**Compact AC servo motor for handling machines**

**Who and why**
- The buyer runs its own packaging and handling machines and pays for every repair.
- It needs a flange-mounted brushless servo motor with an encoder: no gearbox, brake or fan.

**Performance**
- 2.56 N m rated at 6,000 rpm (1,600 W), from 2.89 A and 351 V; 7.5 N m peak.
- Rated on an aluminium plate of 305 x 305 x 12.7 mm in air at 40 °C.
- Cogging below 0.05 N m.
- Belt pull of 490 N at the middle of the shaft end, with 100 N axial: 15,000 h bearing life at 3,000 rpm.

**Must fit**
- Machine plate: 70 mm pilot bore (motor side j6), four tapped M6 holes on a 100 mm circle. Screws go in from the motor side.
- Pulley: shaft end 14 k6 x 30 mm, 5 x 5 x 20 mm key, M5 centre hole.
- Existing M23 plugs: power (4 + 4 poles) and signal (17 poles). Their cables arrive above the motor, from the flange side.
- Existing drive: 400 V mains, thermistor input, 5 V encoder input for 2,500 lines with index and three commutation tracks.

**Limits**
- At most 245 mm long with the shaft, 95 mm wide, 130 mm high.
- At most 4.0 kg.
- IP65 with plugs fitted. Some shafts run in gear-oil splash.

**Repair**
- Encoder changed with the motor still on the machine.
- Bearings and shaft seal changed in the buyer's workshop with a press and hand tools.

**Business**
- 4,000 motors a year.
- Works cost: €240.
- The maker is a small motor works with its own lathes and winding shop.
- Tooling must pay for itself within 20,000 motors.
- Windings go in by hand, and winders are scarce.

## Design

**What the bolt circle leaves for torque**

The M6 holes lie 35.4 mm from the axis in both directions, and their screws come from the motor side. An M6 cap head is 10 mm across, so its inner edges are 30.4 mm out. I make the body 80 mm square and cut its corners back to 29 and 27 mm from the axis. That leaves room for a 74 mm stator.

I choose a 42 mm stator bore and a 65.1 mm stack. With a rotor of 41 mm, rated torque asks for a shear of 2.56 / (2π x 0.0205² x 0.0651) = 15 kPa at the rotor surface, which is reasonable without a fan.

Six poles and 18 slots give one slot per pole and phase. A two-layer winding would need 18 coils. Winders are scarce, so I use one layer: nine equal coils, each spanning three slots, all from one former. Each has 54 turns of 0.67 mm wire. That is 19 mm² of copper in a 49 mm² slot. With enamel, and each counted as a square, the wires fill about 73% of the 40 mm² inside liner and wedge, so hand insertion needs a trial.

I estimate the flux at 0.94 mWb a pole. At 1,000 rpm this gives 4.44 x 50 Hz x 162 turns x 0.94 mWb x 0.958 x √3, about 56 V between lines, and so about 0.93 N m/A. At 2.89 A that is 2.69 N m, leaving 0.13 N m for iron loss and seal drag. Peak torque takes at least 7.5 / 0.93 = 8.1 A; I allow 9 A, as the iron begins to saturate.

This slot count cogs every 20 degrees. Skewing the stack would make the slots oblique and slow the winders. I split the rotor into four hubs instead, each turned 5 degrees from the last. The 0.958 above is the flux linkage left after that skew.

Top speed means 300 Hz in the iron, so the laminations are 0.35 mm M270-35A. There are 186 of them, stamped and bonded.

**Heat, and a grip that heat loosens**

Each phase has 37.5 m of wire, about 2.6 Ω hot. Copper loss is 3 x 2.89² x 2.6 = 65 W. It must leave through the body and flange, so the stack is shrunk into aluminium with 0.07 to 0.18 mm of interference. Aluminium grows more than steel: 74 mm x 11e-6 x 80 K takes away 0.065 mm. At the loose limit almost nothing remains, so a 3 mm pin under the rating label enters a notch in the stack. Peak torque puts about 205 N on it, or 29 MPa in shear.

A die-cast body would need draft. With a core pulled from one end, 1.5 degrees over 117.5 mm moves each wall by 3.1 mm, which the lathe would have to remove from the bore. A 6063 extrusion has no draft, and it brings the side fins and the four tie-screw holes with it. The fin roots follow a 40.3 mm radius, leaving 3.3 mm of metal between them and the stator. One chucking bores the stator seat and both end registers, so they share an axis.

**Belt pull and the way out for the rotor**

The bearing centres are 108 mm apart, and the belt pulls 33.5 mm ahead of the front one. The front bearing carries 490 x 141.5 / 108 = 642 N, the rear one 152 N. A 6003 at the front, with about 6.0 kN capacity, would last some 4,500 h at 3,000 rpm. A 6004, at about 9.4 kN, gives (9,400 / 642)³ million turns, or 17,400 h. I take the 6004 and a 20 mm journal.

The 6004 is the fixed bearing, held on the shaft by a collar and circlip and in the flange by a retainer plate. The rear 6201 floats against a wave washer. It is 32 mm outside and the rotor 41 mm, so both leave forwards through the 42 mm bore.

The C45 shaft sees 490 N x 15 mm at its 14 mm shoulder, 27 MPa nominal. With torsion, and tripled for the sharp corner, that is about 110 MPa, against some 250 MPa of endurance. The key transmits 7.5 / 0.007 = 1,070 N at peak torque.

The magnets need flats. Hexagon bar of 32 mm has six already, so the hubs need no milling. A glass band of 0.2 mm holds the magnets and leaves a 0.5 mm air gap.

**Housings that pay for their dies**

€240 doesn't allow four more housing pieces milled from solid. Spread over 20,000 motors, dies should, so flange, rear shield, connector block and cover are A380 die castings. Only fits, O-ring grooves, seating faces and holes are machined. Twelve pockets in the flange keep its sections thin, and ribs between them join the bearing boss to the rim. The mounting face also has four 3.3 mm holes on a 78 mm circle.

Both end castings have 6 mm spigots, 0.02 mm smaller than their registers, to centre the rotor. The rear bearing's 152 N bends the joint between body and flange with 17 N m. If the belt pulls sideways, where the screws stand 48 mm apart, that puts about 180 N on each of two M5 screws. Even a class 4.8 screw is proof to 4,400 N.

**Plugs forward, encoder behind**

The cables come from the flange side, so the receptacles face forward on a block above the rear of the body. The block's face leans back 11 degrees. Each plug therefore rises 19 mm per 100 mm, away from the body and towards the fitter's fingers. I keep the block separate from the rear cover, so the cover comes off with both plugs still connected.

An encoder with its own shaft would need a coupling and a bracket, both to be aligned at each repair. I buy a hollow-shaft encoder, clamped on the shaft's tail by an M8 nut. A 0.2 mm stainless flexure stops its body from turning but gives way along the axis and in tilt. The flexure sits on a moulded ring under two cleats. With the cleats loose, the ring turns to set the commutation angle.

Three 0.75 mm² phase leads pass a grommet in the shield, turn inside the cover and run forward through a window into the block. The thermistor pair has its own grommet. The encoder harness and thermistor pair use the other window, and a rib in the block separates signal from power. Earth has its own M4 boss.

Against water there are O-rings on both spigots and under both receptacles, and 1 mm gaskets squeezed to 0.8 mm by metal stops. Six screws lead inside and sit on copper rings. The shaft seal's lip faces outward, towards water and gear oil.

**Building and repairing**

The wound stator is shrunk in from the front, then pinned. The shield follows, with the leads threaded through it. The rotor is built up with its bearings and flange and enters on a guide, because the magnets pull hard. Encoder, block, wiring and cover come last.

For an encoder change, four screws free the cover. The plug, nut and two cleats free the encoder. For bearings or seal, the encoder comes off first, then four flange screws release the rotor. The four retainer screws are reached from the front face.

**Check against the brief**

- Rated point: to be tested. At 6,000 rpm the winding makes 336 V and resistance adds 13 V, together 349 of the 351 V. Reactance adds at right angles and may take √(351² - 349²) = 37 V. This is the thinnest margin, and full torque may fade just below top speed. Magnets also lose about 0.1% of their flux per kelvin, so 50 K would use up the 0.13 N m. Before release I must work out reactance and hot flux, and change turns, magnets or stack if they fall short.
- Peak torque: to be tested at up to 9 A.
- Heat: to be tested. I estimate 120 °C in the winding, against 130 °C for film and thermistor. The encoder's limit is 100 °C, so its temperature must be measured too.
- Cogging: to be tested; estimate 0.02 N m.
- Bearing life: met by calculation, about 16,900 h against 15,000 h at 3,000 rpm with the 100 N axial load and the wave washer's 50 N added. Continuous running at 6,000 rpm halves it. How long the grease lasts in a warm motor is to be tested.
- Size: met, 219 x 84 x 118 mm of 245 x 95 x 130 mm.
- Mass: estimated at 3.5 kg, to be weighed.
- IP65: to be tested with both plugs on. Gear oil: not shown. The lip rubs at 6.3 m/s, which asks for a journal of 55 HRC; the C45 must be hardened there, which isn't in the model yet.
- Plate, pulley, plugs and drive: met in sizes, poles and signals. The pin assignment of the buyer's plugs isn't known yet and must be asked for. I hold the pilot to the whole of j6, -0.007 to +0.012 mm, and the shaft end to k6, +0.001 to +0.012 mm. Low limits 0.001 mm further down might save a few rejects, but would miss both fits. The upper two mounting screws need a short key, in the 95 mm between flange and block.
- Encoder change on the machine: met by layout, but a new encoder needs its angle set.
- Bearings and seal with a press and hand tools: missed by two aids, a guide for the rotor and a sleeve that protects the seal's lip. The buyer needs both in the workshop, so I add a set, worked by hand, to the first delivery. Its price is still to be worked out, and the buyer must be asked whether it will do.
- Volume and tooling: the dies are planned for 4,000 a year; their payback is not costed.
- Works cost: not costed. Die castings, the extrusion, hexagon-bar hubs and nine equal coils serve it. Die payback and works cost must both be summed before release.

design.py (build123d, millimetres) builds the pieces and their assembly, and ends with product, the parts list, where each made piece names the folder of its shop programs. Its other words: bodies: what moves as one, the first standing still; joins: how the copies of a body hold; joints: a tree, each at 0 in the pose drawn; cables: drawn only; order: each copy with the way it comes from, and how far; show: about six seconds of the product at work; stands: false if it is held, hung or bolted down; mounted: what a wall, door or bench holds; in_place: wound, tied or threaded where it sits; yearly: how many are made in a year; spec: the ratings, loads, sizes and flows of such a product; drives: what moves each axis; tools: tool points with their payload; tolerances: datums, sizes and fits that matter, by piece. Part 1 of 2:

FILE: design.py
"""Brushless AC servo motor, 2.56 N m, 2.89 A, 351 V, with hollow-shaft encoder and two M23 receptacles.

Each piece is built with the motor's axis along its z, which points to the rear, and its y up.
Names that end in _AT are stations along the axis, counted from the mounting face.
"""
import math
from functools import cache

from build123d import *


AXIS_HEIGHT = 42
STOCK = 0.4  # on cast faces that are machined
DRAFT_OUT, DRAFT_IN = 1.5, 3  # die castings, degrees
CAST_R, CORE_UNDER, PIN_DRAFT = 0.8, 0.2, 2  # inside corners of castings; cored holes are drilled out
LEAD_IN = 0.5  # chamfer of bores and spigots
CLEAR = {2.5: 2.7, 3: 3.4, 5: 5.5, 6: 6.6}  # clearance holes, ISO 273
PITCH = {2.5: 0.45, 3: 0.5, 4: 0.7, 5: 0.8, 8: 1.25}  # ISO coarse threads
SPRING_WASHER = {3: (6.2, 0.8), 4: (7.6, 0.9)}  # outside, thickness, DIN 127
DRILL_POINT = 140  # degrees

# Front flange
FRAME = 80
FLANGE_T = 14
EAR_HALF, EAR_CORNER, EAR_TOP_FROM, EAR_SIDE_FROM = 42, 4.5, 19, 24.8
EAR_T, EAR_DRAFT = 13.5, 1
PILOT_D, PILOT_H = 70, 2  # centring spigot 70 j6
BOLT_CIRCLE, BOLT_HOLE = 100, CLEAR[6]  # four M6 mounting screws
FACE_CIRCLE, FACE_HOLE = 78, 3.3
FACE_HOLE_DEPTH = 8
TIE_X, TIE_Y, TIE_M = 24, 35, 5  # screws into the body, at both ends
TIE_BORE_D, TIE_BORE_DEPTH = 10, 4.5
RECESS_D, HUB_AT, HUB_HOLE = 65, 1.5, 21
POCKETS, POCKET_INNER_R, RIB_T = 12, 20.3, 1.6
POCKET_FLOOR_AT = 7.5
RELIEF_HALF, RELIEF_AT, RELIEF_R = 12.3, 4.5, 39.5  # where the round barrel shows in the flange's sides
RUNOUT_AT, RUNOUT_DEPTH = 6, 2.4  # the body's grooves run out in the flange
PAD_R, PAD_BOSS_R = 39.2, 4.5  # machined seat for the body
FLANGE_WEB_AT, FLANGE_ROOM_D, FRONT_BOSS_D = 11, 68, 49
EAR_POCKET, EAR_POCKET_AT = ((36, 16), (36, 29), (32, 29), (30.3, 24.2)), 4  # cores out each ear from behind
RIM_CORE_X, RIM_CORE_Y, RIM_CORE_D, REAR_CORE_L = 14, 36.9, 3.2, 8  # pins that core the rim from behind
RETAINER_CIRCLE, RETAINER_M = 53, 3
RETAINER_BOSS_D = 7.5

# Bearings and seals
FRONT_BEARING = (20, 27, 42, 12)  # 6004: bore, inner ring, outside, width
REAR_BEARING = (12, 18.4, 32, 10)  # 6201
BALL_R, RACE_DEEP = 3, 0.8
FRONT_BEARING_AT = 12.5
FRONT_BOSS_END = FRONT_BEARING_AT + FRONT_BEARING[3] - 0.15  # the outer ring stands proud, so the retainer clamps it
SEAL_OD, SEAL_W, SEAL_AT = 35, 7, 3.5  # DIN 3760 A 20 x 35 x 7; its greased lip faces outward, against water and gear oil
CIRCLIP_T, CIRCLIP_GROOVE_D, CIRCLIP_GROOVE_W = 1.2, 19, 1.3  # DIN 471, 20 mm shaft
WAVE_OD, WAVE_ID, WAVE_T, WAVE_HIGH, WAVE_PRESS = 31.6, 26.4, 0.4, 1.6, 0.2  # 3.0 high when free, so it presses the outer ring
RETAINER_OD, RETAINER_ID, RETAINER_T, RETAINER_EAR_R = 50, 37, 3, 4.5
SHIM_ID, SHIM_OD, SHIM_T = 22, 31.8, 0.5  # DIN 988 22 x 32, keeps the wave washer off the aluminium
REAR_SEAT_DEPTH = WAVE_HIGH + SHIM_T
RETAINER_SEAL, SHIELD_SEAL, COPPER_T, RETAINER_SEAT_D = (3.2, 6), (5.2, 9), 1, 6.5  # copper rings under the screws that lead inside
SPIGOT_L, SPIGOT_PLAY = 6, 0.02  # the spigots centre the rotor in the stator
CORD, GROOVE_DEEP, GROOVE_W, GROOVE_FROM = 1.5, 1.2, 2, 2  # O-rings, squeezed by a fifth
DOWEL_X, DOWEL_Y, DOWEL_D, DOWEL_L, DOWEL_IN = 17.5, -36, 2, 8, 5.5  # clocks flange and shield
DOWEL_HOLE, DOWEL_HOLE_DEPTH = 2.3, 3

# Body
BODY_L = 117.5
BODY_END_AT = FLANGE_T + BODY_L
CROWN_HALF, LEDGE = 29, 27  # the corners are cut back to let a key reach the mounting screws
FIN_FIRST, FIN_PITCH, FIN_GROOVES, FIN_GAP, FIN_ROOT_R = 11.2, 4.1, 4, 2.3, 40.3
TOP_FIRST, TOP_GROOVE_R = 13, 0.8
FLUTE_FIRST, FLUTE_PITCH, FLUTES, FLUTE_R = 30, 1, 9, 0.3
EXTRUDED_BORE, FRONT_REGISTER, REAR_REGISTER, REGISTER_L = 72, 75, 73, 7
TIE_THREAD_L = 14
LABEL_L, LABEL_W, LABEL_T, LABEL_AT = 66, 22, 0.2, 21

# Stator: 18 slots, 6 poles
STATOR_OD, STATOR_BORE, STATOR_SHRINK = 74, 42, 0.09
LAMINATIONS, LAMINATION_T, STACK_AT = 186, 0.35, 44  # thin sheet keeps the iron cool at top speed
STACK_L = LAMINATIONS * LAMINATION_T
STACK_END_AT = STACK_AT + STACK_L
SLOTS, TOOTH_W, SLOT_MOUTH, SLOT_FROM, SLOT_CENTRE = 18, 4, 2, 22, 29
SLOT_ANGLE = 360 / SLOTS
SLOT_R = SLOT_CENTRE * math.sin(math.radians(SLOT_ANGLE / 2)) - TOOTH_W / 2
NOTCHES, NOTCH_W, NOTCH_DEEP, NOTCH_CORNER = 3, 3.3, 1.3, 0.3  # they align the stack, and the top one takes the stator pin
STATOR_PIN_D, STATOR_PIN_L, STATOR_PIN_HOLE = 3, 4, 3.1  # under the rating label; it holds the torque when heat eases the shrink fit
FILM_T, FILM_PLAY, CUFF = 0.25, 0.02, 2.5  # slot liners and phase barriers
WEDGE_W, WEDGE_T = 3.6, 0.5
COILS, COIL_SPAN, COIL_FIRST = 9, 3 * SLOT_ANGLE, 20  # chain winding, three coils a phase
TURN_INNER_R, TURN_OUTER_R, TURN_W, TURN_FROM, TURN_H, TURN_OVERRUN = 25.3, 32.6, 4, 6, 13.5, 4  # end turns
BARRIER_ARC, BARRIER_H = 44, TURN_H - TURN_FROM
LINING_ARC, LINING_W, LINING_FROM, LINING_TURN = 358, 15, 0.5, 25  # film between the end turns and the body; its seam lies between two coils
PTC_SIZE, PTC_COIL = (3, 8, 1.6), 2

# Rotor
SHAFT_D, SHAFT_L, SHAFT_CHAMFER = 14, 30, 1  # shaft end 14 k6 x 30
CENTRE_M, CENTRE_MOUTH = 5, 8.1  # centre hole DIN 332 D M5
CENTRE_THREAD_L, CENTRE_DRILL_L = 12.5, 17
KEY_B, KEY_L, KEY_DEEP, KEY_FROM, KEY_ANGLE = 5, 20, 3, 5, -13
COLLAR_D, HUB_SEAT_D, HUB_PRESS, NECK_D = 25, 22, 0.04, 16
JOURNAL_OVER = 0.01  # k5
POLES, HUB_AF, HUBS = 6, 32, 4
HUB_SKEW = SLOT_ANGLE / HUBS  # the hubs stand a quarter of a slot apart against cogging
HUB_L = STACK_L / HUBS
AIR_GAP, BAND_T, MAGNET_W, MAGNET_L = 0.5, 0.2, 15, 16
ROTOR_R = STATOR_BORE / 2 - AIR_GAP
BALANCE_D, BALANCE_T = 39, 4
TAIL_M, TAIL_PLAY, TAIL_THREAD_L, TAIL_END_AT, TAIL_CENTRE_D = 8, 0.02, 12, 176, 3

# Rear shield
SHIELD_T = 5
SHIELD_WEB_T = 3.5
SHIELD_BACK_AT = BODY_END_AT + SHIELD_T
REAR_BEARING_AT = BODY_END_AT - REAR_BEARING[3]
REAR_BOSS_D, REAR_BOSS_H, SHIELD_ROOM_D, SHIELD_HOLE = 39, 11, 66.5, 14
RING_PILOT_D, RING_PILOT_H = 19.6, 1.5
TAB_HALF, TAB_TOP, TAB_CORNER, TAB_T = 36, 75, 5.5, 2.5  # closes the back of the connector block
WINDOW_W, WINDOW_H, WINDOW_X, WINDOW_Y, WINDOW_R, WINDOW_EDGE_R = 22, 14, 19, 52.5, 4, 1
GROMMET_R, POWER_GROMMET_ANGLE, PTC_GROMMET_ANGLE = 26, 60, 120
GROMMET_HOLE, GROMMET_BORE, GROMMET_OD, GROMMET_LIP, GROMMET_PANEL, GROMMET_SEAT_D = 8, 5, 12, 1.8, 1.5, 13
GROMMET_SINK = SHIELD_WEB_T - GROMMET_PANEL
EARTH_Y, EARTH_M, EARTH_BOSS_D, EARTH_BOSS_H, EARTH_THREAD_L, EARTH_DRILL_L, EARTH_SCREW_L = 38, 4, 9, 8, 7.5, 9, 8
GUIDE_L, GUIDE_T, GUIDE_H, GUIDE_PLAY = 14, 2, 2.5, 0.3  # tabs that centre the cover

# Rear cover
COVER_L, COVER_TOP, COVER_BOTTOM, COVER_CORNER, COVER_CHAMFER = 51.5, 66, -LEDGE, 3.5, 3
BELLY_HALF, BELLY_FOOT_HALF, BELLY_BOTTOM = 20.5, 17.5, -39
COVER_DRAFT, COVER_CORE_DRAFT = 0.7, 1.3
COVER_WALL, COVER_END_T, PILLAR_R, COVER_CORE_L = 3, 2.5, 4, 8
COVER_SCREW_X, COVER_SCREW_YS, COVER_M, COVER_LUG_L, COVER_NOTCH_R = 36, (61.5, -23), 3, 39, 4
COVER_SCREW_L = 45
GASKET_T, STOP_H, STOP_D, GASKET_PLAY = 1, 0.8, 5, 0.2  # the screws clamp on stops, which squeeze both gaskets by a fifth
COVER_AT = SHIELD_BACK_AT + STOP_H
TEST_LABEL_L, TEST_LABEL_W, TEST_LABEL_FROM = 24, 28, 12

# Connector block
BLOCK_BOTTOM, BLOCK_TOP, BLOCK_CORNER, SADDLE_HALF, SADDLE_TOP = 35.5, 76, 5.5, 30, 40.7
BLOCK_AT = BODY_END_AT - STOP_H
BLOCK_DEPTH, BLOCK_LEAN, BLOCK_DRAFT = 18, 11, 1  # depth at the receptacles; the front leans back
BLOCK_WALL, BLOCK_FRONT_T, BLOCK_RIB_T, BLOCK_BOSS_D = 3, 6.5, 3, 7
TAB_SCREW_X, TAB_SCREW_Y, TAB_BOSS_R = 23, 71, 4.5  # two screws through the tab close the gasket's top corners; it seals inboard of them
TAB_SCREWS = ((-TAB_SCREW_X, TAB_SCREW_Y), (TAB_SCREW_X, TAB_SCREW_Y))
BLOCK_SCREWS = ((-34, 40.5), (34, 40.5), (0, 59), *TAB_SCREWS)
BLOCK_M, BLOCK_THREAD_L, BLOCK_DRILL_L = 3, 8.5, 10
PIP_YS, PIP_D, PIP_H, PIP_HOLE = (47, 70.5), 3, 3, 3.2
PORT_X, PORT_Y = 20, 57.5
PORT_HOLE, PORT_THREAD_L, PORT_DRILL_L = 19, 4, 4.8  # the screw holes are blind, as they lie outside the O-ring
PORT_SCREW_PITCH, PORT_M, PORT_HEAD_ROOM = 19.8, 2.5, 4.8  # M23 x 1 flange receptacle
BASE_SIZE, BASE_T, NECK_OD, NECK_H, RECEPTACLE_THREAD_D = 26, 2.8, 22, 8, 23
SIGNAL_L, POWER_L, POWER_NOSE_D, RECEPTACLE_COLLAR_D = 24, 24, 21, 24.5
RECEPTACLE_TAIL, INSERT_D, INSERT_FACE = 6, 16.5, 12

# Encoder and its mount
ENCODER_D, ENCODER_H, ENCODER_FOOT_H, ENCODER_BOARD_T = 40, 16, 2.3, 1.6
ENCODER_HUB_D, ENCODER_HUB_L, ENCODER_HUB_AT = 12, 26.5, 138.5
RING_OD, RING_ID, RING_T, RING_RIM_D, RING_RIM_T, RING_RIM_H = 42, 20, 2, 38, 1.4, 2
POST_R, POST_D, POST_H, PIN_D, PIN_HEAD_D, PIN_HEAD_H, ACCESS_D = 14, 5, 3, 2.5, 4, 1, 5.6
FLEXURE_T, FLEXURE_W, FLEXURE_EYE_R, FLEXURE_M = 0.2, 3, 3.2, 2.5
FLEXURE_AT = SHIELD_BACK_AT + RING_T + POST_H
ENCODER_AT = FLEXURE_AT + FLEXURE_T
BOARD_AT = ENCODER_AT + ENCODER_FOOT_H + ENCODER_H
CLEAT_R, CLEAT_M, CLEAT_D, CLEAT_T, CLEAT_FOOT_D, CLEAT_DRAW = 24.2, 3, 10, 1.5, 6, 0.25
CLEAT_BOSS_D, CLEAT_BOSS_H, CLEAT_SCREW_L = 7, 3, 10
SOCKET_SIZE, SOCKET_Y, PLUG_SIZE, PLUG_Y, PLUG_GRIP = (17, 7, 7), 13, (15, 10, 5), 15.5, 0.04
LOCK_WASHER_OD, LOCK_WASHER_S = 12.7, 2  # DIN 7980 M8
LUG_T, LUG_BARREL, LUG_NECK, LUG_SLEEVE_L = 0.75, 3.3, 7, 10  # ring terminal M4

UP = (Align.CENTER, Align.CENTER, Align.MIN)
DOWN = (Align.CENTER, Align.CENTER, Align.MAX)
FLIP = Rot(180, 0, 0)


def lean(depth, angle=DRAFT_IN):
    """How far a drafted wall moves over a depth."""
    return depth * math.tan(math.radians(angle))


def polar(radius, angle):
    return radius * math.cos(math.radians(angle)), radius * math.sin(math.radians(angle))


def four(x, y):
    return [(x, y), (-x, y), (-x, -y), (x, -y)]


def both_sides(half):
    """Corners (x, y, radius) of the right half, from the bottom up, and their mirror images."""
    return [*half, *[(-x, y, r) for x, y, r in reversed(half)]]


def four_sides(quarter):
    return both_sides([*[(x, -y, r) for x, y, r in reversed(quarter)], *quarter])


def outline(corners, plane=Plane.XY):
    """A sketch through corners (x, y) or (x, y, radius)."""
    with BuildSketch(plane) as sketch:
        with BuildLine():
            Polyline(*[c[:2] for c in corners], close=True)
        make_face()
        for x, y, radius in [c for c in corners if len(c) > 2 and c[2]]:
            fillet(sketch.vertices().sort_by_distance((x, y, 0))[0], radius)
    return sketch.sketch


def drafted(corners, z, height, angle):
    """A prism on those corners that narrows as it rises."""
    with BuildPart(mode=Mode.PRIVATE) as prism:
        extrude(outline(corners, Plane.XY.offset(z)), amount=height, dir=(0, 0, 1))
        draft(prism.faces().filter_by(Plane.XY, reverse=True), Plane.XY.offset(z), angle)
    return prism.part


def turned(profile, mode=Mode.ADD):
    """Revolves corners (radius, z) about the axis."""
    revolve(outline(profile, Plane.XZ), Axis.Z, mode=mode)


def flat_face(piece, z):
    """The largest flat face at that height."""
    return piece.faces().filter_by(Plane.XY).filter_by_position(Axis.Z, z - 0.01, z + 0.01).sort_by(SortBy.AREA)[-1]


def blind_hole(d, depth, thread=None, thread_depth=0):
    """The room of a drilled, and perhaps tapped, hole from z = 0 down."""
    mouth = [(thread / 2, 0), (thread / 2, -thread_depth), (d / 2, -thread_depth)] if thread else [(d / 2, 0)]
    with BuildPart(mode=Mode.PRIVATE) as hole:
        revolve(outline([(0, 0), *mouth, (d / 2, -depth), (0, -depth - lean(d / 2, 90 - DRILL_POINT / 2))], Plane.XZ), Axis.Z)
    return hole.part


def core_pin(d, depth):
    """The tapered room, from z = 0 up, that a die's pin leaves where a hole of d is drilled."""
    with BuildPart(mode=Mode.PRIVATE) as pin:
        Cone(d / 2 - CORE_UNDER, d / 2 - CORE_UNDER - lean(depth, PIN_DRAFT), depth, align=UP)
    return pin.part


def gasket_stop():
    with BuildPart(mode=Mode.PRIVATE) as stop:
        Cone(STOP_D / 2, STOP_D / 2 - lean(STOP_H, DRAFT_IN), STOP_H, align=UP)
    return stop.part


def spigot_profile(register, face, way):
    """The outside of a spigot with its O-ring groove, from the face that it stands on to its end."""
    r = (register - SPIGOT_PLAY) / 2
    root = register / 2 - GROOVE_DEEP
    steps = [(r, 0), (r, GROOVE_FROM), (root, GROOVE_FROM), (root, GROOVE_FROM + GROOVE_W), (r, GROOVE_FROM + GROOVE_W), (r, SPIGOT_L - LEAD_IN), (r - LEAD_IN, SPIGOT_L)]
    return [(radius, face + way * z) for radius, z in steps]


TIES = four(TIE_X, TIE_Y)
BOLTS = [polar(BOLT_CIRCLE / 2, 45 + 90 * k) for k in range(4)]
FACE_HOLES = [polar(FACE_CIRCLE / 2, 45 + 90 * k) for k in range(4)]
RETAINER_SCREWS = [polar(RETAINER_CIRCLE / 2, 90 * k) for k in range(4)]
FIN_YS = [FIN_FIRST + FIN_PITCH * k for k in range(FIN_GROOVES)]
COVER_SCREWS = [(side * COVER_SCREW_X, y) for y in COVER_SCREW_YS for side in (1, -1)]
WINDOWS = [(WINDOW_X, WINDOW_Y), (-WINDOW_X, WINDOW_Y)]
GROMMETS = [polar(GROMMET_R, POWER_GROMMET_ANGLE), polar(GROMMET_R, PTC_GROMMET_ANGLE)]
CLEATS = [(CLEAT_R, 0), (-CLEAT_R, 0)]
PIPS = [(0, y) for y in PIP_YS]
POSTS = [(0, POST_R), (0, -POST_R)]
ENCODER_FEET = [(POST_R, 0), (-POST_R, 0)]
PORTS = [(PORT_X, 0), (-PORT_X, 0)]
PORT_SCREWS = four(PORT_SCREW_PITCH / 2, PORT_SCREW_PITCH / 2)
BLOCK_FRONT = Plane((0, PORT_Y, -BLOCK_DEPTH), x_dir=(-1, 0, 0), z_dir=(0, *polar(1, BLOCK_LEAN - 90)))  # its z points out of the block


# ---------------------------------------------------------------- housing


def flange_pocket(outer_r):
    """The room between two of the twelve ribs."""
    half = 180 / POCKETS
    centre = (POCKET_INNER_R - RIB_T / 2) / (1 - math.sin(math.radians(half)))
    touch = Vector(centre, 0) + Vector(polar(centre - POCKET_INNER_R, 90 + half))
    far = touch + Vector(polar(RECESS_D / 4, half))
    with BuildPart(mode=Mode.PRIVATE) as pocket:
        with BuildSketch(Plane.XY.offset(HUB_AT)) as mouth:
            with BuildLine():
                ThreePointArc(touch, (POCKET_INNER_R, 0), (touch.X, -touch.Y))
                Polyline((touch.X, -touch.Y), (far.X, -far.Y), far, touch)
            make_face()
            Circle(outer_r, mode=Mode.INTERSECT)
            fillet(mouth.vertices().filter_by(lambda corner: corner.X > centre and abs(corner.Y) > RIB_T), 1.2)
        extrude(amount=POCKET_FLOOR_AT - HUB_AT, taper=DRAFT_IN)
        fillet(pocket.edges().group_by(Axis.Z)[-1], 0.6)
    return pocket.part


FLANGE_PINS = [(BOLTS, BOLT_HOLE, EAR_T + STOCK), (TIES, TIE_BORE_D, TIE_BORE_DEPTH), (TIES, CLEAR[TIE_M], FLANGE_T + 2 * STOCK), (FACE_HOLES, FACE_HOLE, FACE_HOLE_DEPTH - 1)]


@cache
def flange_casting():
    half, boss_end = FRAME / 2, FRONT_BOSS_END + STOCK
    step = EAR_HALF - half
    rim = four_sides([(half, EAR_SIDE_FROM, 1.5), (EAR_HALF, EAR_SIDE_FROM + step, 2), (EAR_HALF, EAR_HALF - EAR_CORNER, 1.5), (EAR_HALF - EAR_CORNER, EAR_HALF, 1.5), (EAR_TOP_FROM + step, EAR_HALF, 2), (EAR_TOP_FROM, half, 1.5)])
    with BuildPart() as casting:
        extrude(outline(rim, Plane.XY.offset(-STOCK)), amount=EAR_T + STOCK, taper=EAR_DRAFT)
        fillet(casting.edges().group_by(Axis.Z)[-1], 0.8)
        with BuildSketch(Plane.XY.offset(EAR_T - 1)):
            Circle(PAD_R)
            with Locations(*TIES):
                Circle(PAD_BOSS_R)
            with Locations((DOWEL_X, DOWEL_Y)):
                Circle(PAD_BOSS_R - 1.5)
        extrude(amount=FLANGE_T + STOCK - EAR_T + 1, taper=DRAFT_OUT)
        # pilot, spigot and bearing boss
        pilot, spigot, spigot_end = PILOT_D / 2 + STOCK, FRONT_REGISTER / 2 + STOCK, FLANGE_T + SPIGOT_L + STOCK
        turned([(0, -PILOT_H - STOCK), (pilot, -PILOT_H - STOCK), (pilot + lean(PILOT_H + STOCK), 0), (0, 0)])
        turned([(0, FLANGE_T), (spigot + lean(SPIGOT_L, DRAFT_OUT), FLANGE_T), (spigot, spigot_end), (0, spigot_end)])
        room = FLANGE_ROOM_D / 2
        turned([(0, FLANGE_WEB_AT), (room - lean(spigot_end - FLANGE_WEB_AT), FLANGE_WEB_AT, 1), (room, spigot_end), (0, spigot_end)], Mode.SUBTRACT)
        with BuildSketch(Plane.XY.offset(FLANGE_WEB_AT)) as boss:
            Circle(FRONT_BOSS_D / 2 + lean(boss_end - FLANGE_WEB_AT, DRAFT_OUT))
            with Locations(*RETAINER_SCREWS):
                Circle(RETAINER_BOSS_D / 2 + lean(boss_end - FLANGE_WEB_AT, DRAFT_OUT))
            fillet(boss.vertices(), 1.5)
        extrude(amount=boss_end - FLANGE_WEB_AT, taper=DRAFT_OUT)
        fillet(flat_face(casting, FLANGE_WEB_AT).inner_wires()[0].edges(), CAST_R)
        # ribbed recess
        floor_r = RECESS_D / 2 - lean(HUB_AT + PILOT_H + STOCK)
        turned([(0, -PILOT_H - STOCK), (RECESS_D / 2, -PILOT_H - STOCK), (floor_r, HUB_AT), (0, HUB_AT)], Mode.SUBTRACT)
        pocket = flange_pocket(floor_r)
        with PolarLocations(0, POCKETS):
            add(pocket, mode=Mode.SUBTRACT)
        # cored seats of seal and bearing
        hole, seal, seat = HUB_HOLE / 2 - STOCK, SEAL_OD / 2 - STOCK, FRONT_BEARING[2] / 2 - STOCK
        turned([(0, HUB_AT), (hole - lean(SEAL_AT - HUB_AT), HUB_AT), (hole, SEAL_AT + STOCK), (seal - lean(FRONT_BEARING_AT - SEAL_AT, 2), SEAL_AT + STOCK, CAST_R), (seal, FRONT_BEARING_AT + STOCK),
                (seat - lean(FRONT_BEARING[3], 2), FRONT_BEARING_AT + STOCK, CAST_R), (seat, boss_end), (0, boss_end)], Mode.SUBTRACT)
        # barrel relief and groove run-outs in both sides
        with BuildSketch(Plane.XY.offset(FLANGE_T + 1)):
            Rectangle(FRAME + 8, 2 * RELIEF_HALF)
            Circle(RELIEF_R, mode=Mode.SUBTRACT)
        extrude(amount=RELIEF_AT - FLANGE_T - 1, taper=DRAFT_OUT, mode=Mode.SUBTRACT)
        with BuildPart(mode=Mode.PRIVATE) as runout:
            for z, deep, wide in ((RUNOUT_AT, 0, FIN_GAP - 0.4), (FLANGE_T + 1, RUNOUT_DEPTH, FIN_GAP + 0.1)):
                with BuildSketch(Plane.XY.offset(z)):
                    with Locations((half - deep, 0)):
                        SlotOverall(RUNOUT_DEPTH + deep + 2, wide, align=(Align.MIN, Align.CENTER))
            loft(ruled=True)
        with Locations(*[Rot(0, 0, turn) * Pos(0, side * y) for turn in (0, 180) for side in (1, -1) for y in FIN_YS[1:]]):
            add(runout.part, mode=Mode.SUBTRACT)
        # pockets behind the ears
        with BuildPart(mode=Mode.SUBTRACT) as pockets:
            extrude(outline([(x, y, 1.5) for x, y in EAR_POCKET], Plane.XY.offset(FLANGE_T + STOCK)), amount=FLANGE_T + STOCK - EAR_POCKET_AT, dir=(0, 0, -1), taper=DRAFT_IN)
            fillet(pockets.edges().group_by(Axis.Z)[0], CAST_R)
            mirror(about=Plane.XZ)
            mirror(about=Plane.YZ)
        # cored mounting and screw holes
        for places, d, depth in FLANGE_PINS:
            with Locations(*[(x, y, -STOCK) for x, y in places]):
                add(core_pin(d, depth), mode=Mode.SUBTRACT)
        for places, d, z in ((RETAINER_SCREWS, CLEAR[RETAINER_M], boss_end), (four(RIM_CORE_X, RIM_CORE_Y), RIM_CORE_D, FLANGE_T + STOCK)):
            with Locations(*[Pos(x, y, z) * FLIP for x, y in places]):
                add(core_pin(d, REAR_CORE_L), mode=Mode.SUBTRACT)
    return casting.part


FLANGE_FRONT_CUT = [(PILOT_D / 2 - 0.3, -PILOT_H), (PILOT_D / 2, 0.3 - PILOT_H), (PILOT_D / 2, 0)]
FLANGE_BORE = [(FRONT_BEARING[2] / 2 + LEAD_IN, FRONT_BOSS_END), (FRONT_BEARING[2] / 2, FRONT_BOSS_END - LEAD_IN), (FRONT_BEARING[2] / 2, FRONT_BEARING_AT),
               (SEAL_OD / 2 + LEAD_IN, FRONT_BEARING_AT), (SEAL_OD / 2, FRONT_BEARING_AT - 3 * LEAD_IN), (SEAL_OD / 2, SEAL_AT), (HUB_HOLE / 2, SEAL_AT), (HUB_HOLE / 2, 0)]


def make_front_flange():
    with BuildPart() as flange:
        add(flange_casting())
        turned([(0, -PILOT_H), *FLANGE_FRONT_CUT, (FRAME, 0), (FRAME, -PILOT_H - 1), (0, -PILOT_H - 1)], Mode.SUBTRACT)
        past, inside = FRONT_BOSS_END + 1, FLANGE_ROOM_D / 2 - 1
        turned([(FRAME, FLANGE_T), *spigot_profile(FRONT_REGISTER, FLANGE_T, 1), (inside, FLANGE_T + SPIGOT_L), (inside, FRONT_BOSS_END), *FLANGE_BORE, (0, 0), (0, past), (FRAME, past)], Mode.SUBTRACT)
        with Locations(*BOLTS):
            Hole(BOLT_HOLE / 2)
        with Locations(*TIES):
            Hole(CLEAR[TIE_M] / 2)
            Cylinder(TIE_BORE_D / 2, TIE_BORE_DEPTH, align=UP, mode=Mode.SUBTRACT)
        with Locations(*[(x, y, POCKET_FLOOR_AT) for x, y in RETAINER_SCREWS]):
            Hole(CLEAR[RETAINER_M] / 2)
            Cylinder(RETAINER_SEAT_D / 2, COPPER_T, align=UP, mode=Mode.SUBTRACT)
        with Locations(*[Pos(x, y) * FLIP for x, y in FACE_HOLES]):
            add(blind_hole(FACE_HOLE, FACE_HOLE_DEPTH), mode=Mode.SUBTRACT)
        with Locations((DOWEL_X, DOWEL_Y, FLANGE_T)):
            add(blind_hole(DOWEL_HOLE, DOWEL_HOLE_DEPTH), mode=Mode.SUBTRACT)
    return flange.part


@cache
def body_section():
    half = FRAME / 2
    fins = []
    for y in FIN_YS:
        low, high = y - FIN_GAP / 2, y + FIN_GAP / 2
        fins += [(half, low, 0.4), (math.sqrt(FIN_ROOT_R**2 - low**2), low, 0.4), (math.sqrt(FIN_ROOT_R**2 - high**2), high, 0.4), (half, high, 0.4)]
    with BuildSketch() as section:
        add(outline(four_sides([*fins, (half, LEDGE, 0.6), (CROWN_HALF, LEDGE, 2.5), (CROWN_HALF, half, 1.5)])))
        with Locations(*[p for k in range(FIN_GROOVES) for p in four(TOP_FIRST + FIN_PITCH * k, half)]):
            Circle(TOP_GROOVE_R, mode=Mode.SUBTRACT)
        with Locations(*[p for k in range(FLUTES) for p in four(CROWN_HALF, FLUTE_FIRST + FLUTE_PITCH * k)]):
            Circle(FLUTE_R, mode=Mode.SUBTRACT)
        Circle(EXTRUDED_BORE / 2, mode=Mode.SUBTRACT)
        with Locations(*TIES):
            Circle((TIE_M - PITCH[TIE_M]) / 2, mode=Mode.SUBTRACT)
    return section.sketch


BODY_BORE = [(FRONT_REGISTER / 2 + LEAD_IN, 0), (FRONT_REGISTER / 2, 3 * LEAD_IN), (FRONT_REGISTER / 2, REGISTER_L), (STATOR_OD / 2, REGISTER_L + 2),
             (STATOR_OD / 2, STACK_END_AT - FLANGE_T), (REAR_REGISTER / 2, STACK_END_AT - FLANGE_T), (REAR_REGISTER / 2, BODY_L - 3 * LEAD_IN), (REAR_REGISTER / 2 + LEAD_IN, BODY_L)]
DOWEL_DRILL, DOWEL_DRILL_L = DOWEL_D - 0.15, DOWEL_IN + 1
STATOR_PIN_PLACE = (0, FRAME / 2, STACK_AT + STACK_L / 2 - FLANGE_T)


def make_body():
    with BuildPart() as body:
        extrude(body_section(), amount=BODY_L)
        turned([(0, 0), *BODY_BORE, (0, BODY_L)], Mode.SUBTRACT)
        with Locations(*[(x, y, z) for x, y in TIES for z in (0, BODY_L - TIE_THREAD_L)]):
            Cylinder(TIE_M / 2, TIE_THREAD_L, align=UP, mode=Mode.SUBTRACT)
        with Locations(Pos(DOWEL_X, DOWEL_Y) * FLIP, Pos(DOWEL_X, DOWEL_Y, BODY_L)):
            add(blind_hole(DOWEL_DRILL, DOWEL_DRILL_L, DOWEL_D, DOWEL_IN), mode=Mode.SUBTRACT)
        with Locations(Pos(STATOR_PIN_PLACE) * Rot(90, 0, 0)):
            Cylinder(STATOR_PIN_HOLE / 2, STATOR_PIN_L, align=UP, mode=Mode.SUBTRACT)
    return body.part


COVER_RIM = both_sides([(BELLY_FOOT_HALF, BELLY_BOTTOM, 4.5), (BELLY_HALF, COVER_BOTTOM, 3), (FRAME / 2, COVER_BOTTOM, 2), (FRAME / 2, COVER_TOP - COVER_CORNER, 1.5), (FRAME / 2 - COVER_CORNER, COVER_TOP, 1.5)])


def cover_room(reach, wall=COVER_WALL):
    """Corners of the cover's inside; at each screw the wall steps in to reach past it."""
    top, low = COVER_SCREW_YS
    side, step = FRAME / 2 - wall, COVER_SCREW_X - reach
    return both_sides([(BELLY_FOOT_HALF - wall + 0.5, BELLY_BOTTOM + wall, 2), (BELLY_HALF - wall + 0.5, COVER_BOTTOM + wall, 5), (step, COVER_BOTTOM + wall, 1.3), (step, low + reach, 0.7 * reach), (side, low + reach, 1.3),
                       (side, top - reach, 1.3), (step, top - reach, 0.7 * reach), (step, COVER_TOP - wall, 1.3)])


@cache
def shield_casting():
    half, web, spigot_end, boss_end = FRAME / 2, SHIELD_T - SHIELD_WEB_T, -SPIGOT_L - STOCK, -REAR_BOSS_H - STOCK
    rim = both_sides([(CROWN_HALF, -half, 1.5), (CROWN_HALF, -LEDGE, 2.5), (half, -LEDGE, 1.5), (half, COVER_TOP - COVER_CORNER, 1.5), (half - COVER_CORNER, COVER_TOP, 1.5)])
    tab = both_sides([(TAB_HALF, COVER_TOP - 6, 0), (TAB_HALF, TAB_TOP - TAB_CORNER, 1.5), (TAB_HALF - TAB_CORNER, TAB_TOP, 1.5)])
    with BuildPart() as casting:
        extrude(outline(rim, Plane.XY.offset(-STOCK)), amount=SHIELD_T + STOCK, taper=DRAFT_OUT)
        extrude(outline(tab, Plane.XY.offset(-STOCK)), amount=TAB_T + STOCK, taper=DRAFT_OUT)
        # spigot, bearing boss and the ribs that carry the cleat screws
        spigot, room, boss = REAR_REGISTER / 2 + STOCK, SHIELD_ROOM_D / 2, REAR_BOSS_D / 2
        turned([(0, 0), (spigot + 2, 0), (spigot + 2, -STOCK), (spigot + lean(SPIGOT_L, DRAFT_OUT), -STOCK, CAST_R), (spigot, spigot_end), (0, spigot_end)])
        turned([(0, web), (room - lean(web - spigot_end), web, CAST_R), (room, spigot_end), (0, spigot_end)], Mode.SUBTRACT)
        turned([(0, web), (boss + lean(web - boss_end, DRAFT_OUT), web), (boss, boss_end), (0, boss_end)])
        with BuildSketch(Plane.XY.offset(web)):
            SlotCenterToCenter(2 * CLEAT_R, CLEAT_BOSS_D)
        extrude(amount=-CLEAT_BOSS_H, taper=DRAFT_IN)
        # stops and guides of the cover, pilot of the encoder ring, earth boss
        with Locations(*[(x, y, SHIELD_T) for x, y in COVER_SCREWS]):
            add(gasket_stop())
        with Locations((0, 0, SHIELD_T)):
            Cone(RING_PILOT_D / 2, RING_PILOT_D / 2 - lean(RING_PILOT_H, 6), RING_PILOT_H, align=UP)
        with Locations((0, EARTH_Y, SHIELD_T)):
            Cone(EARTH_BOSS_D / 2 + lean(EARTH_BOSS_H, 2), EARTH_BOSS_D / 2, EARTH_BOSS_H + STOCK, align=UP)
        inset = COVER_WALL + GUIDE_PLAY + GUIDE_T / 2
        with BuildSketch(Plane.XY.offset(SHIELD_T)):
            with Locations(*[(side * (half - inset), y) for side in (1, -1) for y in (-GUIDE_L / 2, GUIDE_L * 1.5)]):
                SlotOverall(GUIDE_L, GUIDE_T, rotation=90)
            with Locations((0, BELLY_BOTTOM + inset), (WINDOW_X, COVER_TOP - inset), (-WINDOW_X, COVER_TOP - inset)):
                SlotOverall(GUIDE_L, GUIDE_T)
        extrude(amount=GUIDE_H, taper=2 * DRAFT_IN)
        # cored bearing seat and cable windows
        seat, hole = REAR_BEARING[2] / 2 - STOCK, SHIELD_HOLE / 2 - STOCK
        turned([(0, boss_end), (seat, boss_end), (seat - lean(REAR_SEAT_DEPTH + REAR_BOSS_H, 2), REAR_SEAT_DEPTH - STOCK, CAST_R), (hole, REAR_SEAT_DEPTH - STOCK), (hole - lean(SHIELD_T), SHIELD_T + RING_PILOT_H), (0, SHIELD_T + RING_PILOT_H)], Mode.SUBTRACT)
        with BuildSketch(Plane.XY.offset(SHIELD_T)):
            with Locations(*WINDOWS):
                RectangleRounded(WINDOW_W, WINDOW_H, WINDOW_R)
        extrude(amount=-SHIELD_T - STOCK, taper=DRAFT_IN, mode=Mode.SUBTRACT)
        for x, y in WINDOWS:  # the wires bend round these edges
            fillet(flat_face(casting, SHIELD_T).inner_wires().sort_by_distance((x, y, SHIELD_T))[0].edges(), WINDOW_EDGE_R)
    return casting.part


SHIELD_BORE = [(REAR_BEARING[2] / 2 + LEAD_IN, -REAR_BOSS_H), (REAR_BEARING[2] / 2, 2 * LEAD_IN - REAR_BOSS_H), (REAR_BEARING[2] / 2, REAR_SEAT_DEPTH), (SHIELD_HOLE / 2, REAR_SEAT_DEPTH), (SHIELD_HOLE / 2, SHIELD_T + RING_PILOT_H + 0.5)]


def make_rear_shield():
    with BuildPart() as shield:
        add(shield_casting())
        past, inside, reach = -REAR_BOSS_H - 1, SHIELD_ROOM_D / 2 - 1, 2 * TAB_TOP
        turned([(reach, 0), *spigot_profile(REAR_REGISTER, 0, -1), (inside, -SPIGOT_L), (inside, -REAR_BOSS_H), *SHIELD_BORE, (0, SHIELD_BORE[-1][1]), (0, past), (reach, past)], Mode.SUBTRACT)
        for places, d in ((TIES, CLEAR[TIE_M]), (BLOCK_SCREWS, CLEAR[BLOCK_M]), (PIPS, PIP_HOLE), (GROMMETS, GROMMET_HOLE), (COVER_SCREWS, COVER_M), (CLEATS, CLEAT_M)):
            with Locations(*places):
                Hole(d / 2)
        with Locations(*[(x, y, SHIELD_T) for x, y in GROMMETS]):
            Cylinder(GROMMET_SEAT_D / 2, GROMMET_SINK, align=DOWN, mode=Mode.SUBTRACT)
        with Locations((0, EARTH_Y, SHIELD_T + EARTH_BOSS_H)):
            Cylinder(EARTH_BOSS_D, 1, align=UP, mode=Mode.SUBTRACT)
            add(blind_hole(EARTH_M - PITCH[EARTH_M], EARTH_DRILL_L, EARTH_M, EARTH_THREAD_L), mode=Mode.SUBTRACT)
        with Locations(Pos(DOWEL_X, DOWEL_Y) * FLIP):
            add(blind_hole(DOWEL_HOLE, DOWEL_HOLE_DEPTH), mode=Mode.SUBTRACT)
    return shield.part


@cache
def cover_casting():
    shelf = COVER_LUG_L - COVER_WALL
    with BuildPart() as casting:
        extrude(outline(COVER_RIM), amount=COVER_L, taper=COVER_DRAFT)
        # notches for the screw heads
        with BuildSketch(Plane.XY.offset(COVER_LUG_L)):
            with Locations(*[(x + math.copysign(COVER_NOTCH_R, x), y + math.copysign(COVER_NOTCH_R, y)) for x, y in COVER_SCREWS]):
                RectangleRounded(4 * COVER_NOTCH_R, 4 * COVER_NOTCH_R, COVER_NOTCH_R)
        extrude(amount=COVER_L - COVER_LUG_L, taper=-DRAFT_IN, mode=Mode.SUBTRACT)
        notches = [Vector(x, y, COVER_L) for x, y in COVER_SCREWS]
        chamfer(flat_face(casting, COVER_L).edges().filter_by(lambda edge: min((edge.center() - notch).length for notch in notches) > 2 * COVER_NOTCH_R), COVER_CHAMFER)
        # the room, which steps in behind the notches
        add(drafted(cover_room(PILLAR_R), 0, shelf, COVER_CORE_DRAFT), mode=Mode.SUBTRACT)
        with BuildPart(mode=Mode.SUBTRACT) as end:
            add(drafted(cover_room(COVER_NOTCH_R + COVER_END_T, COVER_WALL + lean(shelf, COVER_CORE_DRAFT)), shelf, COVER_L - COVER_END_T - shelf, COVER_CORE_DRAFT))
            fillet(end.edges().group_by(Axis.Z)[-1], 0.9)
        with Locations(*[Pos(x, y) * end for x, y in COVER_SCREWS for end in (Pos(), Pos(0, 0, COVER_LUG_L) * FLIP)]):
            add(core_pin(CLEAR[COVER_M], COVER_CORE_L), mode=Mode.SUBTRACT)
    return casting.part


def make_rear_cover():
    with BuildPart() as cover:
        add(cover_casting())
        with Locations(*COVER_SCREWS):
            Hole(CLEAR[COVER_M] / 2)
    return cover.part


@cache
def block_casting():
    half, deepest = FRAME / 2, BLOCK_DEPTH + 8
    rim = both_sides([(SADDLE_HALF, SADDLE_TOP, 1), (SADDLE_HALF, BLOCK_BOTTOM, 1.2), (half, BLOCK_BOTTOM, 1.2), (half, BLOCK_TOP - BLOCK_CORNER, 1.2), (half - BLOCK_CORNER, BLOCK_TOP, 1.2)])
    side, floor, roof, neck = half - BLOCK_WALL, SADDLE_TOP + BLOCK_WALL, BLOCK_TOP - BLOCK_WALL - 0.5, TAB_HALF - BLOCK_WALL
    rib, boss, screw = BLOCK_RIB_T / 2, BLOCK_BOSS_D / 2, BLOCK_SCREWS[2][1]
    outer, inner, low = TAB_SCREW_X + TAB_BOSS_R, TAB_SCREW_X - TAB_BOSS_R, TAB_SCREW_Y - TAB_BOSS_R
    tab_boss = [(outer, roof, 1.2), (outer, low, 4), (inner, low, 4), (inner, roof, 1.2)]
    room = [(boss, floor, 1.2), (side - 5, floor, 2), (side, floor + 5, 2), (side, PORT_Y - 2, 2), (neck, PORT_Y + 2, 2), (neck, roof - 3, 2), (neck - 3, roof, 2), *tab_boss, (boss, roof, 1.2),
            (boss, PIP_YS[1] - 2, 1.2), (rib, PIP_YS[1] - 4, 1.2), (rib, screw + 4, 1.2), (boss, screw + 2, 1.2), (boss, screw - 2, 1.2), (rib, screw - 4, 1.2), (rib, PIP_YS[0] + 4, 1.2), (boss, PIP_YS[0] + 2, 1.2)]
    with BuildPart() as casting:
        extrude(outline(rim), amount=deepest, dir=(0, 0, -1), taper=BLOCK_DRAFT)
        split(bisect_by=BLOCK_FRONT, keep=Keep.BOTTOM)
        fillet(casting.faces().filter_by(BLOCK_FRONT).edges(), 0.5)
        with BuildPart(mode=Mode.SUBTRACT) as rooms:
            extrude(outline(room), amount=deepest - 6, dir=(0, 0, -1), taper=2)
            split(bisect_by=BLOCK_FRONT.offset(-BLOCK_FRONT_T), keep=Keep.BOTTOM)
            fillet(rooms.faces().filter_by(BLOCK_FRONT).edges(), 0.55)
            mirror(about=Plane.YZ)  # one room for power, one for signal
        with Locations(*PIPS):
            Cone(PIP_D / 2, PIP_D / 2 - lean(PIP_H, 2 * DRAFT_IN), PIP_H, align=UP)
        with Locations(*BLOCK_SCREWS):
            add(gasket_stop())
    return casting.part


def make_connector_block():
    port_tap = blind_hole(PORT_M - PITCH[PORT_M], PORT_DRILL_L, PORT_M, PORT_THREAD_L)
    with BuildPart() as block:
        add(block_casting())
        with Locations(BLOCK_FRONT), Locations(*PORTS):
            Cylinder(PORT_HOLE / 2, BLOCK_FRONT_T + 1, align=DOWN, mode=Mode.SUBTRACT)
            with Locations(*PORT_SCREWS):
                add(port_tap, mode=Mode.SUBTRACT)
        with Locations(*[(x, y, STOP_H) for x, y in BLOCK_SCREWS]):
            add(blind_hole(BLOCK_M - PITCH[BLOCK_M], BLOCK_DRILL_L, BLOCK_M, BLOCK_THREAD_L), mode=Mode.SUBTRACT)
    return block.part


BLOCK_GASKET_RIM = both_sides([(SADDLE_HALF, SADDLE_TOP + 0.2, 0.5), (SADDLE_HALF, BLOCK_BOTTOM + 0.2, 1), (FRAME / 2 - 0.5, BLOCK_BOTTOM + 0.2, 1), (FRAME / 2 - 0.5, COVER_TOP - COVER_CORNER, 1), (TAB_HALF, COVER_TOP - 0.5, 1),
                               (TAB_HALF, TAB_TOP - TAB_CORNER, 1), (TAB_HALF - TAB_CORNER, TAB_TOP + 0.2, 1)])


def make_block_gasket():
    """Its windows are smaller than the shield's, so that the wires meet rubber."""
    with BuildPart() as gasket:
        with BuildSketch():
            add(outline(BLOCK_GASKET_RIM))
            with Locations(*WINDOWS):
                RectangleRounded(WINDOW_W - 1, WINDOW_H - 1, WINDOW_R - 0.5, mode=Mode.SUBTRACT)
            for places, d in ((BLOCK_SCREWS, STOP_D), (PIPS, PIP_D)):
                with Locations(*places):
                    Circle((d + GASKET_PLAY) / 2, mode=Mode.SUBTRACT)
        extrude(amount=GASKET_T)
    return gasket.part


def make_cover_gasket():
    with BuildPart() as gasket:
        with BuildSketch():
            add(outline(COVER_RIM))
            add(outline(cover_room(PILLAR_R + 0.7, COVER_WALL + 0.1)), mode=Mode.SUBTRACT)
            with Locations(*COVER_SCREWS):
                Circle((STOP_D + GASKET_PLAY) / 2, mode=Mode.SUBTRACT)
        extrude(amount=GASKET_T)
    return gasket.part


def label(length, width):
    with BuildPart() as film:
        with BuildSketch():
            RectangleRounded(length, width, 1)
        extrude(amount=LABEL_T)
    return film.part


def make_rating_label():
    return label(LABEL_L, LABEL_W)


def make_test_label():
    return label(TEST_LABEL_L, TEST_LABEL_W)


def make_bearing_retainer():
    with BuildPart() as retainer:
        with BuildSketch() as plate:
            Circle(RETAINER_OD / 2)
            with Locations(*RETAINER_SCREWS):
                Circle(RETAINER_EAR_R)
            fillet(plate.vertices(), 3)
            Circle(RETAINER_ID / 2, mode=Mode.SUBTRACT)
        extrude(amount=RETAINER_T)
        with Locations(*RETAINER_SCREWS):
            Hole(RETAINER_M / 2)
    return retainer.part


# ---------------------------------------------------------------- stator


def slot_side(inset, start):
    """A slot along +x, inset from the iron: its upper flank's foot at x = start, where that flank meets the round bottom, and the bottom's tip."""
    touch = Vector(SLOT_CENTRE, 0) + Vector(polar(SLOT_R - inset, 90 + SLOT_ANGLE / 2))
    return (start, touch.Y - lean(touch.X - start, SLOT_ANGLE / 2)), (touch.X, touch.Y), (SLOT_CENTRE + SLOT_R - inset, 0)


def slot_shape(inset, start, plane=Plane.XY):
    foot, touch, tip = slot_side(inset, start)
    with BuildSketch(plane) as slot:
        with BuildLine():
            Polyline(touch, foot, (foot[0], -foot[1]), (touch[0], -touch[1]))
            ThreePointArc((touch[0], -touch[1]), tip, touch)
        make_face()
    return slot.sketch


def make_stator_lamination():
    with BuildPart() as lamination:
        with BuildSketch():
            Circle((STATOR_OD + STATOR_SHRINK) / 2)
            Circle(STATOR_BORE / 2, mode=Mode.SUBTRACT)
            with PolarLocations(0, SLOTS):
                add(slot_shape(0, SLOT_FROM), mode=Mode.SUBTRACT)
            with PolarLocations(STATOR_BORE / 2, SLOTS):
                Rectangle(SLOT_MOUTH * 2, SLOT_MOUTH, mode=Mode.SUBTRACT)
            with PolarLocations(STATOR_OD / 2, NOTCHES, start_angle=90):
                RectangleRounded(2 * NOTCH_DEEP, NOTCH_W, NOTCH_CORNER, mode=Mode.SUBTRACT)
        extrude(amount=LAMINATION_T)
    return lamination.part


LINER_FROM = SLOT_FROM + WEDGE_T + 0.05
LINER_L = STACK_L + 2 * CUFF


def make_slot_liner():
    foot, touch, tip = slot_side(FILM_PLAY + FILM_T / 2, LINER_FROM + FILM_PLAY)
    with BuildPart() as liner:
        with BuildSketch():
            with BuildLine():
                Line(foot, touch)
                ThreePointArc(touch, tip, (touch[0], -touch[1]))
                Line((touch[0], -touch[1]), (foot[0], -foot[1]))
            trace(line_width=FILM_T)
        extrude(amount=LINER_L, dir=(0, 0, 1))
    return liner.part


def make_slot_wedge():
    with BuildPart() as wedge:
        with BuildSketch():
            RectangleRounded(LINER_L, WEDGE_W, 1)
        extrude(amount=WEDGE_T)
    return wedge.part


def turn_point(angle):
    """The middle line of an end turn, which climbs outward from one slot to the other."""
    return Vector(polar(TURN_INNER_R + (TURN_OUTER_R - TURN_INNER_R) * angle / COIL_SPAN, angle))


TURN_ARC = Edge.make_three_point_arc(turn_point(-TURN_OVERRUN), turn_point(COIL_SPAN / 2), turn_point(COIL_SPAN + TURN_OVERRUN))
BARRIER_R = TURN_ARC.radius + TURN_W / 2 + FILM_PLAY


def make_coil():
    """54 turns of 0.67 mm enamelled wire give 0.93 N m/A and 56 V at 1000 rpm; z = 0 is the middle of the stack."""
    end, inset = STACK_L / 2, 2 * FILM_PLAY + FILM_T
    with BuildPart() as coil:
        with BuildSketch(Plane.XY.offset(end + TURN_FROM)):
            SlotArc(TURN_ARC, TURN_W)
        extrude(amount=TURN_H - TURN_FROM, dir=(0, 0, 1))
        fillet(coil.edges().group_by(Axis.Z)[-1], 1.5)
        for angle in (0, COIL_SPAN):
            slot = Plane.XY.rotated((0, 0, angle))
            extrude(slot_shape(inset, LINER_FROM, slot), amount=end + CUFF + 0.5, dir=(0, 0, 1))
            with BuildSketch(Plane(turn_point(angle) + Vector(0, 0, end + TURN_FROM), x_dir=polar(1, angle - 14), z_dir=(0, 0, 1)), mode=Mode.PRIVATE) as neck:
                Rectangle(TURN_W - 0.8, TURN_W + 1.4)
            loft([slot_shape(inset, LINER_FROM, slot.offset(end + CUFF + 0.5)), neck.sketch], ruled=True)
        mirror(about=Plane.XY)
    return coil.part


def make_phase_barrier():
    with BuildPart() as barrier:
        with BuildSketch(Plane.XZ):
            with Locations((BARRIER_R, 0)):
                Rectangle(FILM_T, BARRIER_H, align=(Align.MIN, Align.MIN))
        revolve(axis=Axis.Z, revolution_arc=BARRIER_ARC)
    return barrier.part


def lining(bore):
    with BuildPart() as film:
        with BuildSketch(Plane.XZ):
            with Locations((bore / 2 - FILM_PLAY, 0)):
                Rectangle(FILM_T, LINING_W, align=(Align.MAX, Align.MIN))
        revolve(axis=Axis.Z, revolution_arc=LINING_ARC)
    return film.part


def make_front_lining():
    return lining(STATOR_OD)


def make_rear_lining():
    return lining(REAR_REGISTER)


def make_thermistor():
    with BuildPart() as bead:
        Box(*PTC_SIZE, align=UP)
        fillet(bead.edges().filter_by(Axis.Z), 1)
    return bead.part

# ---------------------------------------------------------------- rotor

FRONT_JOURNAL, REAR_JOURNAL = FRONT_BEARING[0] + JOURNAL_OVER, REAR_BEARING[0] + JOURNAL_OVER
COLLAR_AT, HUB_SEAT_AT, HUB_SEAT_END_AT = FRONT_BEARING_AT + FRONT_BEARING[3], STACK_AT - BALANCE_T, STACK_END_AT + BALANCE_T + 2
CIRCLIP_GROOVE_AT = FRONT_BEARING_AT - CIRCLIP_GROOVE_W
# diameter, from, to, chamfer at the free end
SHAFT_FRONT = [(SHAFT_D, -SHAFT_L, 0, SHAFT_CHAMFER), (FRONT_JOURNAL, 0, COLLAR_AT, LEAD_IN), (COLLAR_D, COLLAR_AT, HUB_SEAT_AT, 0.3)]
SHAFT_REAR = [(TAIL_M - TAIL_PLAY, TAIL_END_AT, ENCODER_HUB_AT, 0.9), (REAR_JOURNAL, ENCODER_HUB_AT, REAR_BEARING_AT, 0.3), (NECK_D, REAR_BEARING_AT, HUB_SEAT_END_AT, 0.3), (HUB_SEAT_D + HUB_PRESS, HUB_SEAT_END_AT, HUB_SEAT_AT, 1)]


def stepped(steps):
    """The outline (radius, z) of shaft steps, from the free end inward."""
    return [p for d, start, end, edge in steps for p in ((d / 2 - edge, start), (d / 2, start + math.copysign(edge, end - start)), (d / 2, end))]


def make_shaft():
    with BuildPart() as shaft:
        turned([(0, -SHAFT_L), *stepped(SHAFT_FRONT), *reversed(stepped(SHAFT_REAR)), (0, TAIL_END_AT)])
        turned([(CIRCLIP_GROOVE_D / 2, CIRCLIP_GROOVE_AT), (COLLAR_D / 2, CIRCLIP_GROOVE_AT), (COLLAR_D / 2, FRONT_BEARING_AT), (CIRCLIP_GROOVE_D / 2, FRONT_BEARING_AT)], Mode.SUBTRACT)
        with Locations(Pos(0, 0, -SHAFT_L) * FLIP):
            add(blind_hole(CENTRE_M - PITCH[CENTRE_M], CENTRE_DRILL_L, CENTRE_M, CENTRE_THREAD_L), mode=Mode.SUBTRACT)
        with Locations((0, 0, -SHAFT_L)):
            Cone(CENTRE_MOUTH / 2, 0, lean(CENTRE_MOUTH / 2, 60), align=UP, mode=Mode.SUBTRACT)
        with Locations((0, 0, TAIL_END_AT)):
            Cone(0, TAIL_CENTRE_D / 2, lean(TAIL_CENTRE_D / 2, 60), align=DOWN, mode=Mode.SUBTRACT)
        with BuildSketch(Plane.YZ.offset(SHAFT_D / 2 - KEY_DEEP)):
            with Locations((0, KEY_FROM + KEY_L / 2 - SHAFT_L)):
                SlotOverall(KEY_L, KEY_B, rotation=90)
        extrude(amount=KEY_B, mode=Mode.SUBTRACT)
    return shaft.part


def bore_profile(d, length):
    return [(d / 2 + LEAD_IN, 0), (d / 2, LEAD_IN), (d / 2, length - LEAD_IN), (d / 2 + LEAD_IN, length)]


def make_rotor_hub():
    with BuildPart() as hub:
        with BuildSketch():
            RegularPolygon(HUB_AF / 2, POLES, major_radius=False)
        extrude(amount=HUB_L)
        turned([(0, 0), *bore_profile(HUB_SEAT_D, HUB_L), (0, HUB_L)], Mode.SUBTRACT)
    return hub.part


def make_balance_ring():
    with BuildPart() as ring:
        turned([*bore_profile(HUB_SEAT_D, BALANCE_T), (BALANCE_D / 2 - 0.3, BALANCE_T), (BALANCE_D / 2, BALANCE_T - 0.3), (BALANCE_D / 2, 0.3), (BALANCE_D / 2 - 0.3, 0)])
    return ring.part


def make_magnet():
    """North and south face outward by turns round each hub."""
    with BuildPart() as magnet:
        with BuildSketch():
            Circle(ROTOR_R - BAND_T)
            with Locations((0, HUB_AF / 2)):
                Rectangle(MAGNET_W, HUB_AF, align=(Align.CENTER, Align.MIN), mode=Mode.INTERSECT)
        extrude(amount=MAGNET_L)
    return magnet.part


def make_rotor_band():
    with BuildPart() as band:
        with BuildSketch():
            Circle(ROTOR_R)
            Circle(ROTOR_R - BAND_T, mode=Mode.SUBTRACT)
        extrude(amount=STACK_L)
    return band.part


# ---------------------------------------------------------------- encoder mount


def encoder_ring(staked):
    """Before staking, each pin is longer by its head's volume."""
    with BuildPart() as ring:
        rim, top = RING_RIM_D / 2, RING_T + RING_RIM_H
        turned([(RING_ID / 2, 0), (RING_OD / 2, 0), (RING_OD / 2 - lean(RING_T, 1), RING_T), (rim, RING_T), (rim - lean(RING_RIM_H, 2), top),
                (rim - RING_RIM_T + lean(RING_RIM_H, 2), top), (rim - RING_RIM_T, RING_T), (RING_ID / 2 + lean(RING_T, 1), RING_T)])
        with Locations(*ENCODER_FEET):
            Hole(ACCESS_D / 2)
        with Locations(*[(x, y, RING_T) for x, y in POSTS]):
            Cone(POST_D / 2 + lean(POST_H, 1), POST_D / 2, POST_H, align=UP)
        fillet(flat_face(ring, RING_T).edges().filter_by(lambda edge: abs(edge.radius - POST_D / 2) < 0.1), 0.5)
        with Locations(*POSTS):
            add(core_pin(PIN_D, POST_H), mode=Mode.SUBTRACT)
        with Locations(*[(x, y, RING_T + POST_H) for x, y in POSTS]):
            Cylinder(PIN_D / 2, FLEXURE_T + (0 if staked else PIN_HEAD_H * (PIN_HEAD_D / PIN_D) ** 2), align=UP)
            if staked:
                with Locations((0, 0, FLEXURE_T)):
                    Cylinder(PIN_HEAD_D / 2, PIN_HEAD_H, align=UP)
    return ring.part


def make_encoder_ring():
    return encoder_ring(staked=True)


def make_flexure():
    """Stiff against turning, soft along the axis and in tilt."""
    with BuildPart() as flexure:
        with BuildSketch() as flat:
            Circle(POST_R + FLEXURE_W / 2)
            Circle(POST_R - FLEXURE_W / 2, mode=Mode.SUBTRACT)
            with Locations(*POSTS, *ENCODER_FEET):
                Circle(FLEXURE_EYE_R)
            fillet(flat.vertices(), 2)
            with Locations(*POSTS):
                Circle(PIN_D / 2 + 0.05, mode=Mode.SUBTRACT)
            with Locations(*ENCODER_FEET):
                Circle(CLEAR[FLEXURE_M] / 2, mode=Mode.SUBTRACT)
        extrude(amount=FLEXURE_T)
    return flexure.part


def make_cleat():
    """Its foot ends just short of the shield, so that the screw draws its brim onto the encoder ring."""
    with BuildPart() as cleat:
        hole = CLEAR[CLEAT_M] / 2
        turned([(hole, CLEAT_DRAW), (CLEAT_FOOT_D / 2, CLEAT_DRAW), (CLEAT_FOOT_D / 2, RING_T), (CLEAT_D / 2, RING_T), (CLEAT_D / 2, RING_T + CLEAT_T), (hole, RING_T + CLEAT_T)])
    return cleat.part


# ---------------------------------------------------------------- bought units


def make_encoder_body():
    with BuildPart() as body:
        with Locations((0, 0, ENCODER_FOOT_H)):
            Cylinder(ENCODER_D / 2, ENCODER_H, align=UP)
        with Locations((0, 0, ENCODER_FOOT_H + ENCODER_H)):
            Cylinder(ENCODER_D / 2 - 2, 6, align=DOWN, mode=Mode.SUBTRACT)  # room of the code disc
        Hole(ENCODER_HUB_D / 2 + 0.05)
        with Locations(*ENCODER_FEET):
            Cylinder(3, ENCODER_FOOT_H, align=UP)
            Cylinder(FLEXURE_M / 2, 7, align=UP, mode=Mode.SUBTRACT)
    return body.part


def make_encoder_board():
    with BuildPart() as board:
        Cylinder(ENCODER_D / 2, ENCODER_BOARD_T, align=UP)
        Hole(ENCODER_HUB_D / 2 + 1)
        with Locations((0, 0, ENCODER_BOARD_T)), PolarLocations(13.5, 3, start_angle=210, angular_range=180):
            Box(4, 9, 1.5, align=UP)  # line drivers
    return board.part


def plug_shape(play):
    with BuildPart(mode=Mode.PRIVATE) as plug:
        Box(PLUG_SIZE[0] + play, PLUG_SIZE[1], PLUG_SIZE[2] + play)
        with Locations((PLUG_SIZE[0] / 4, 0, PLUG_SIZE[2] / 2)):
            Box(2 + play, PLUG_SIZE[1], 1 + play)  # key rib
    return plug.part
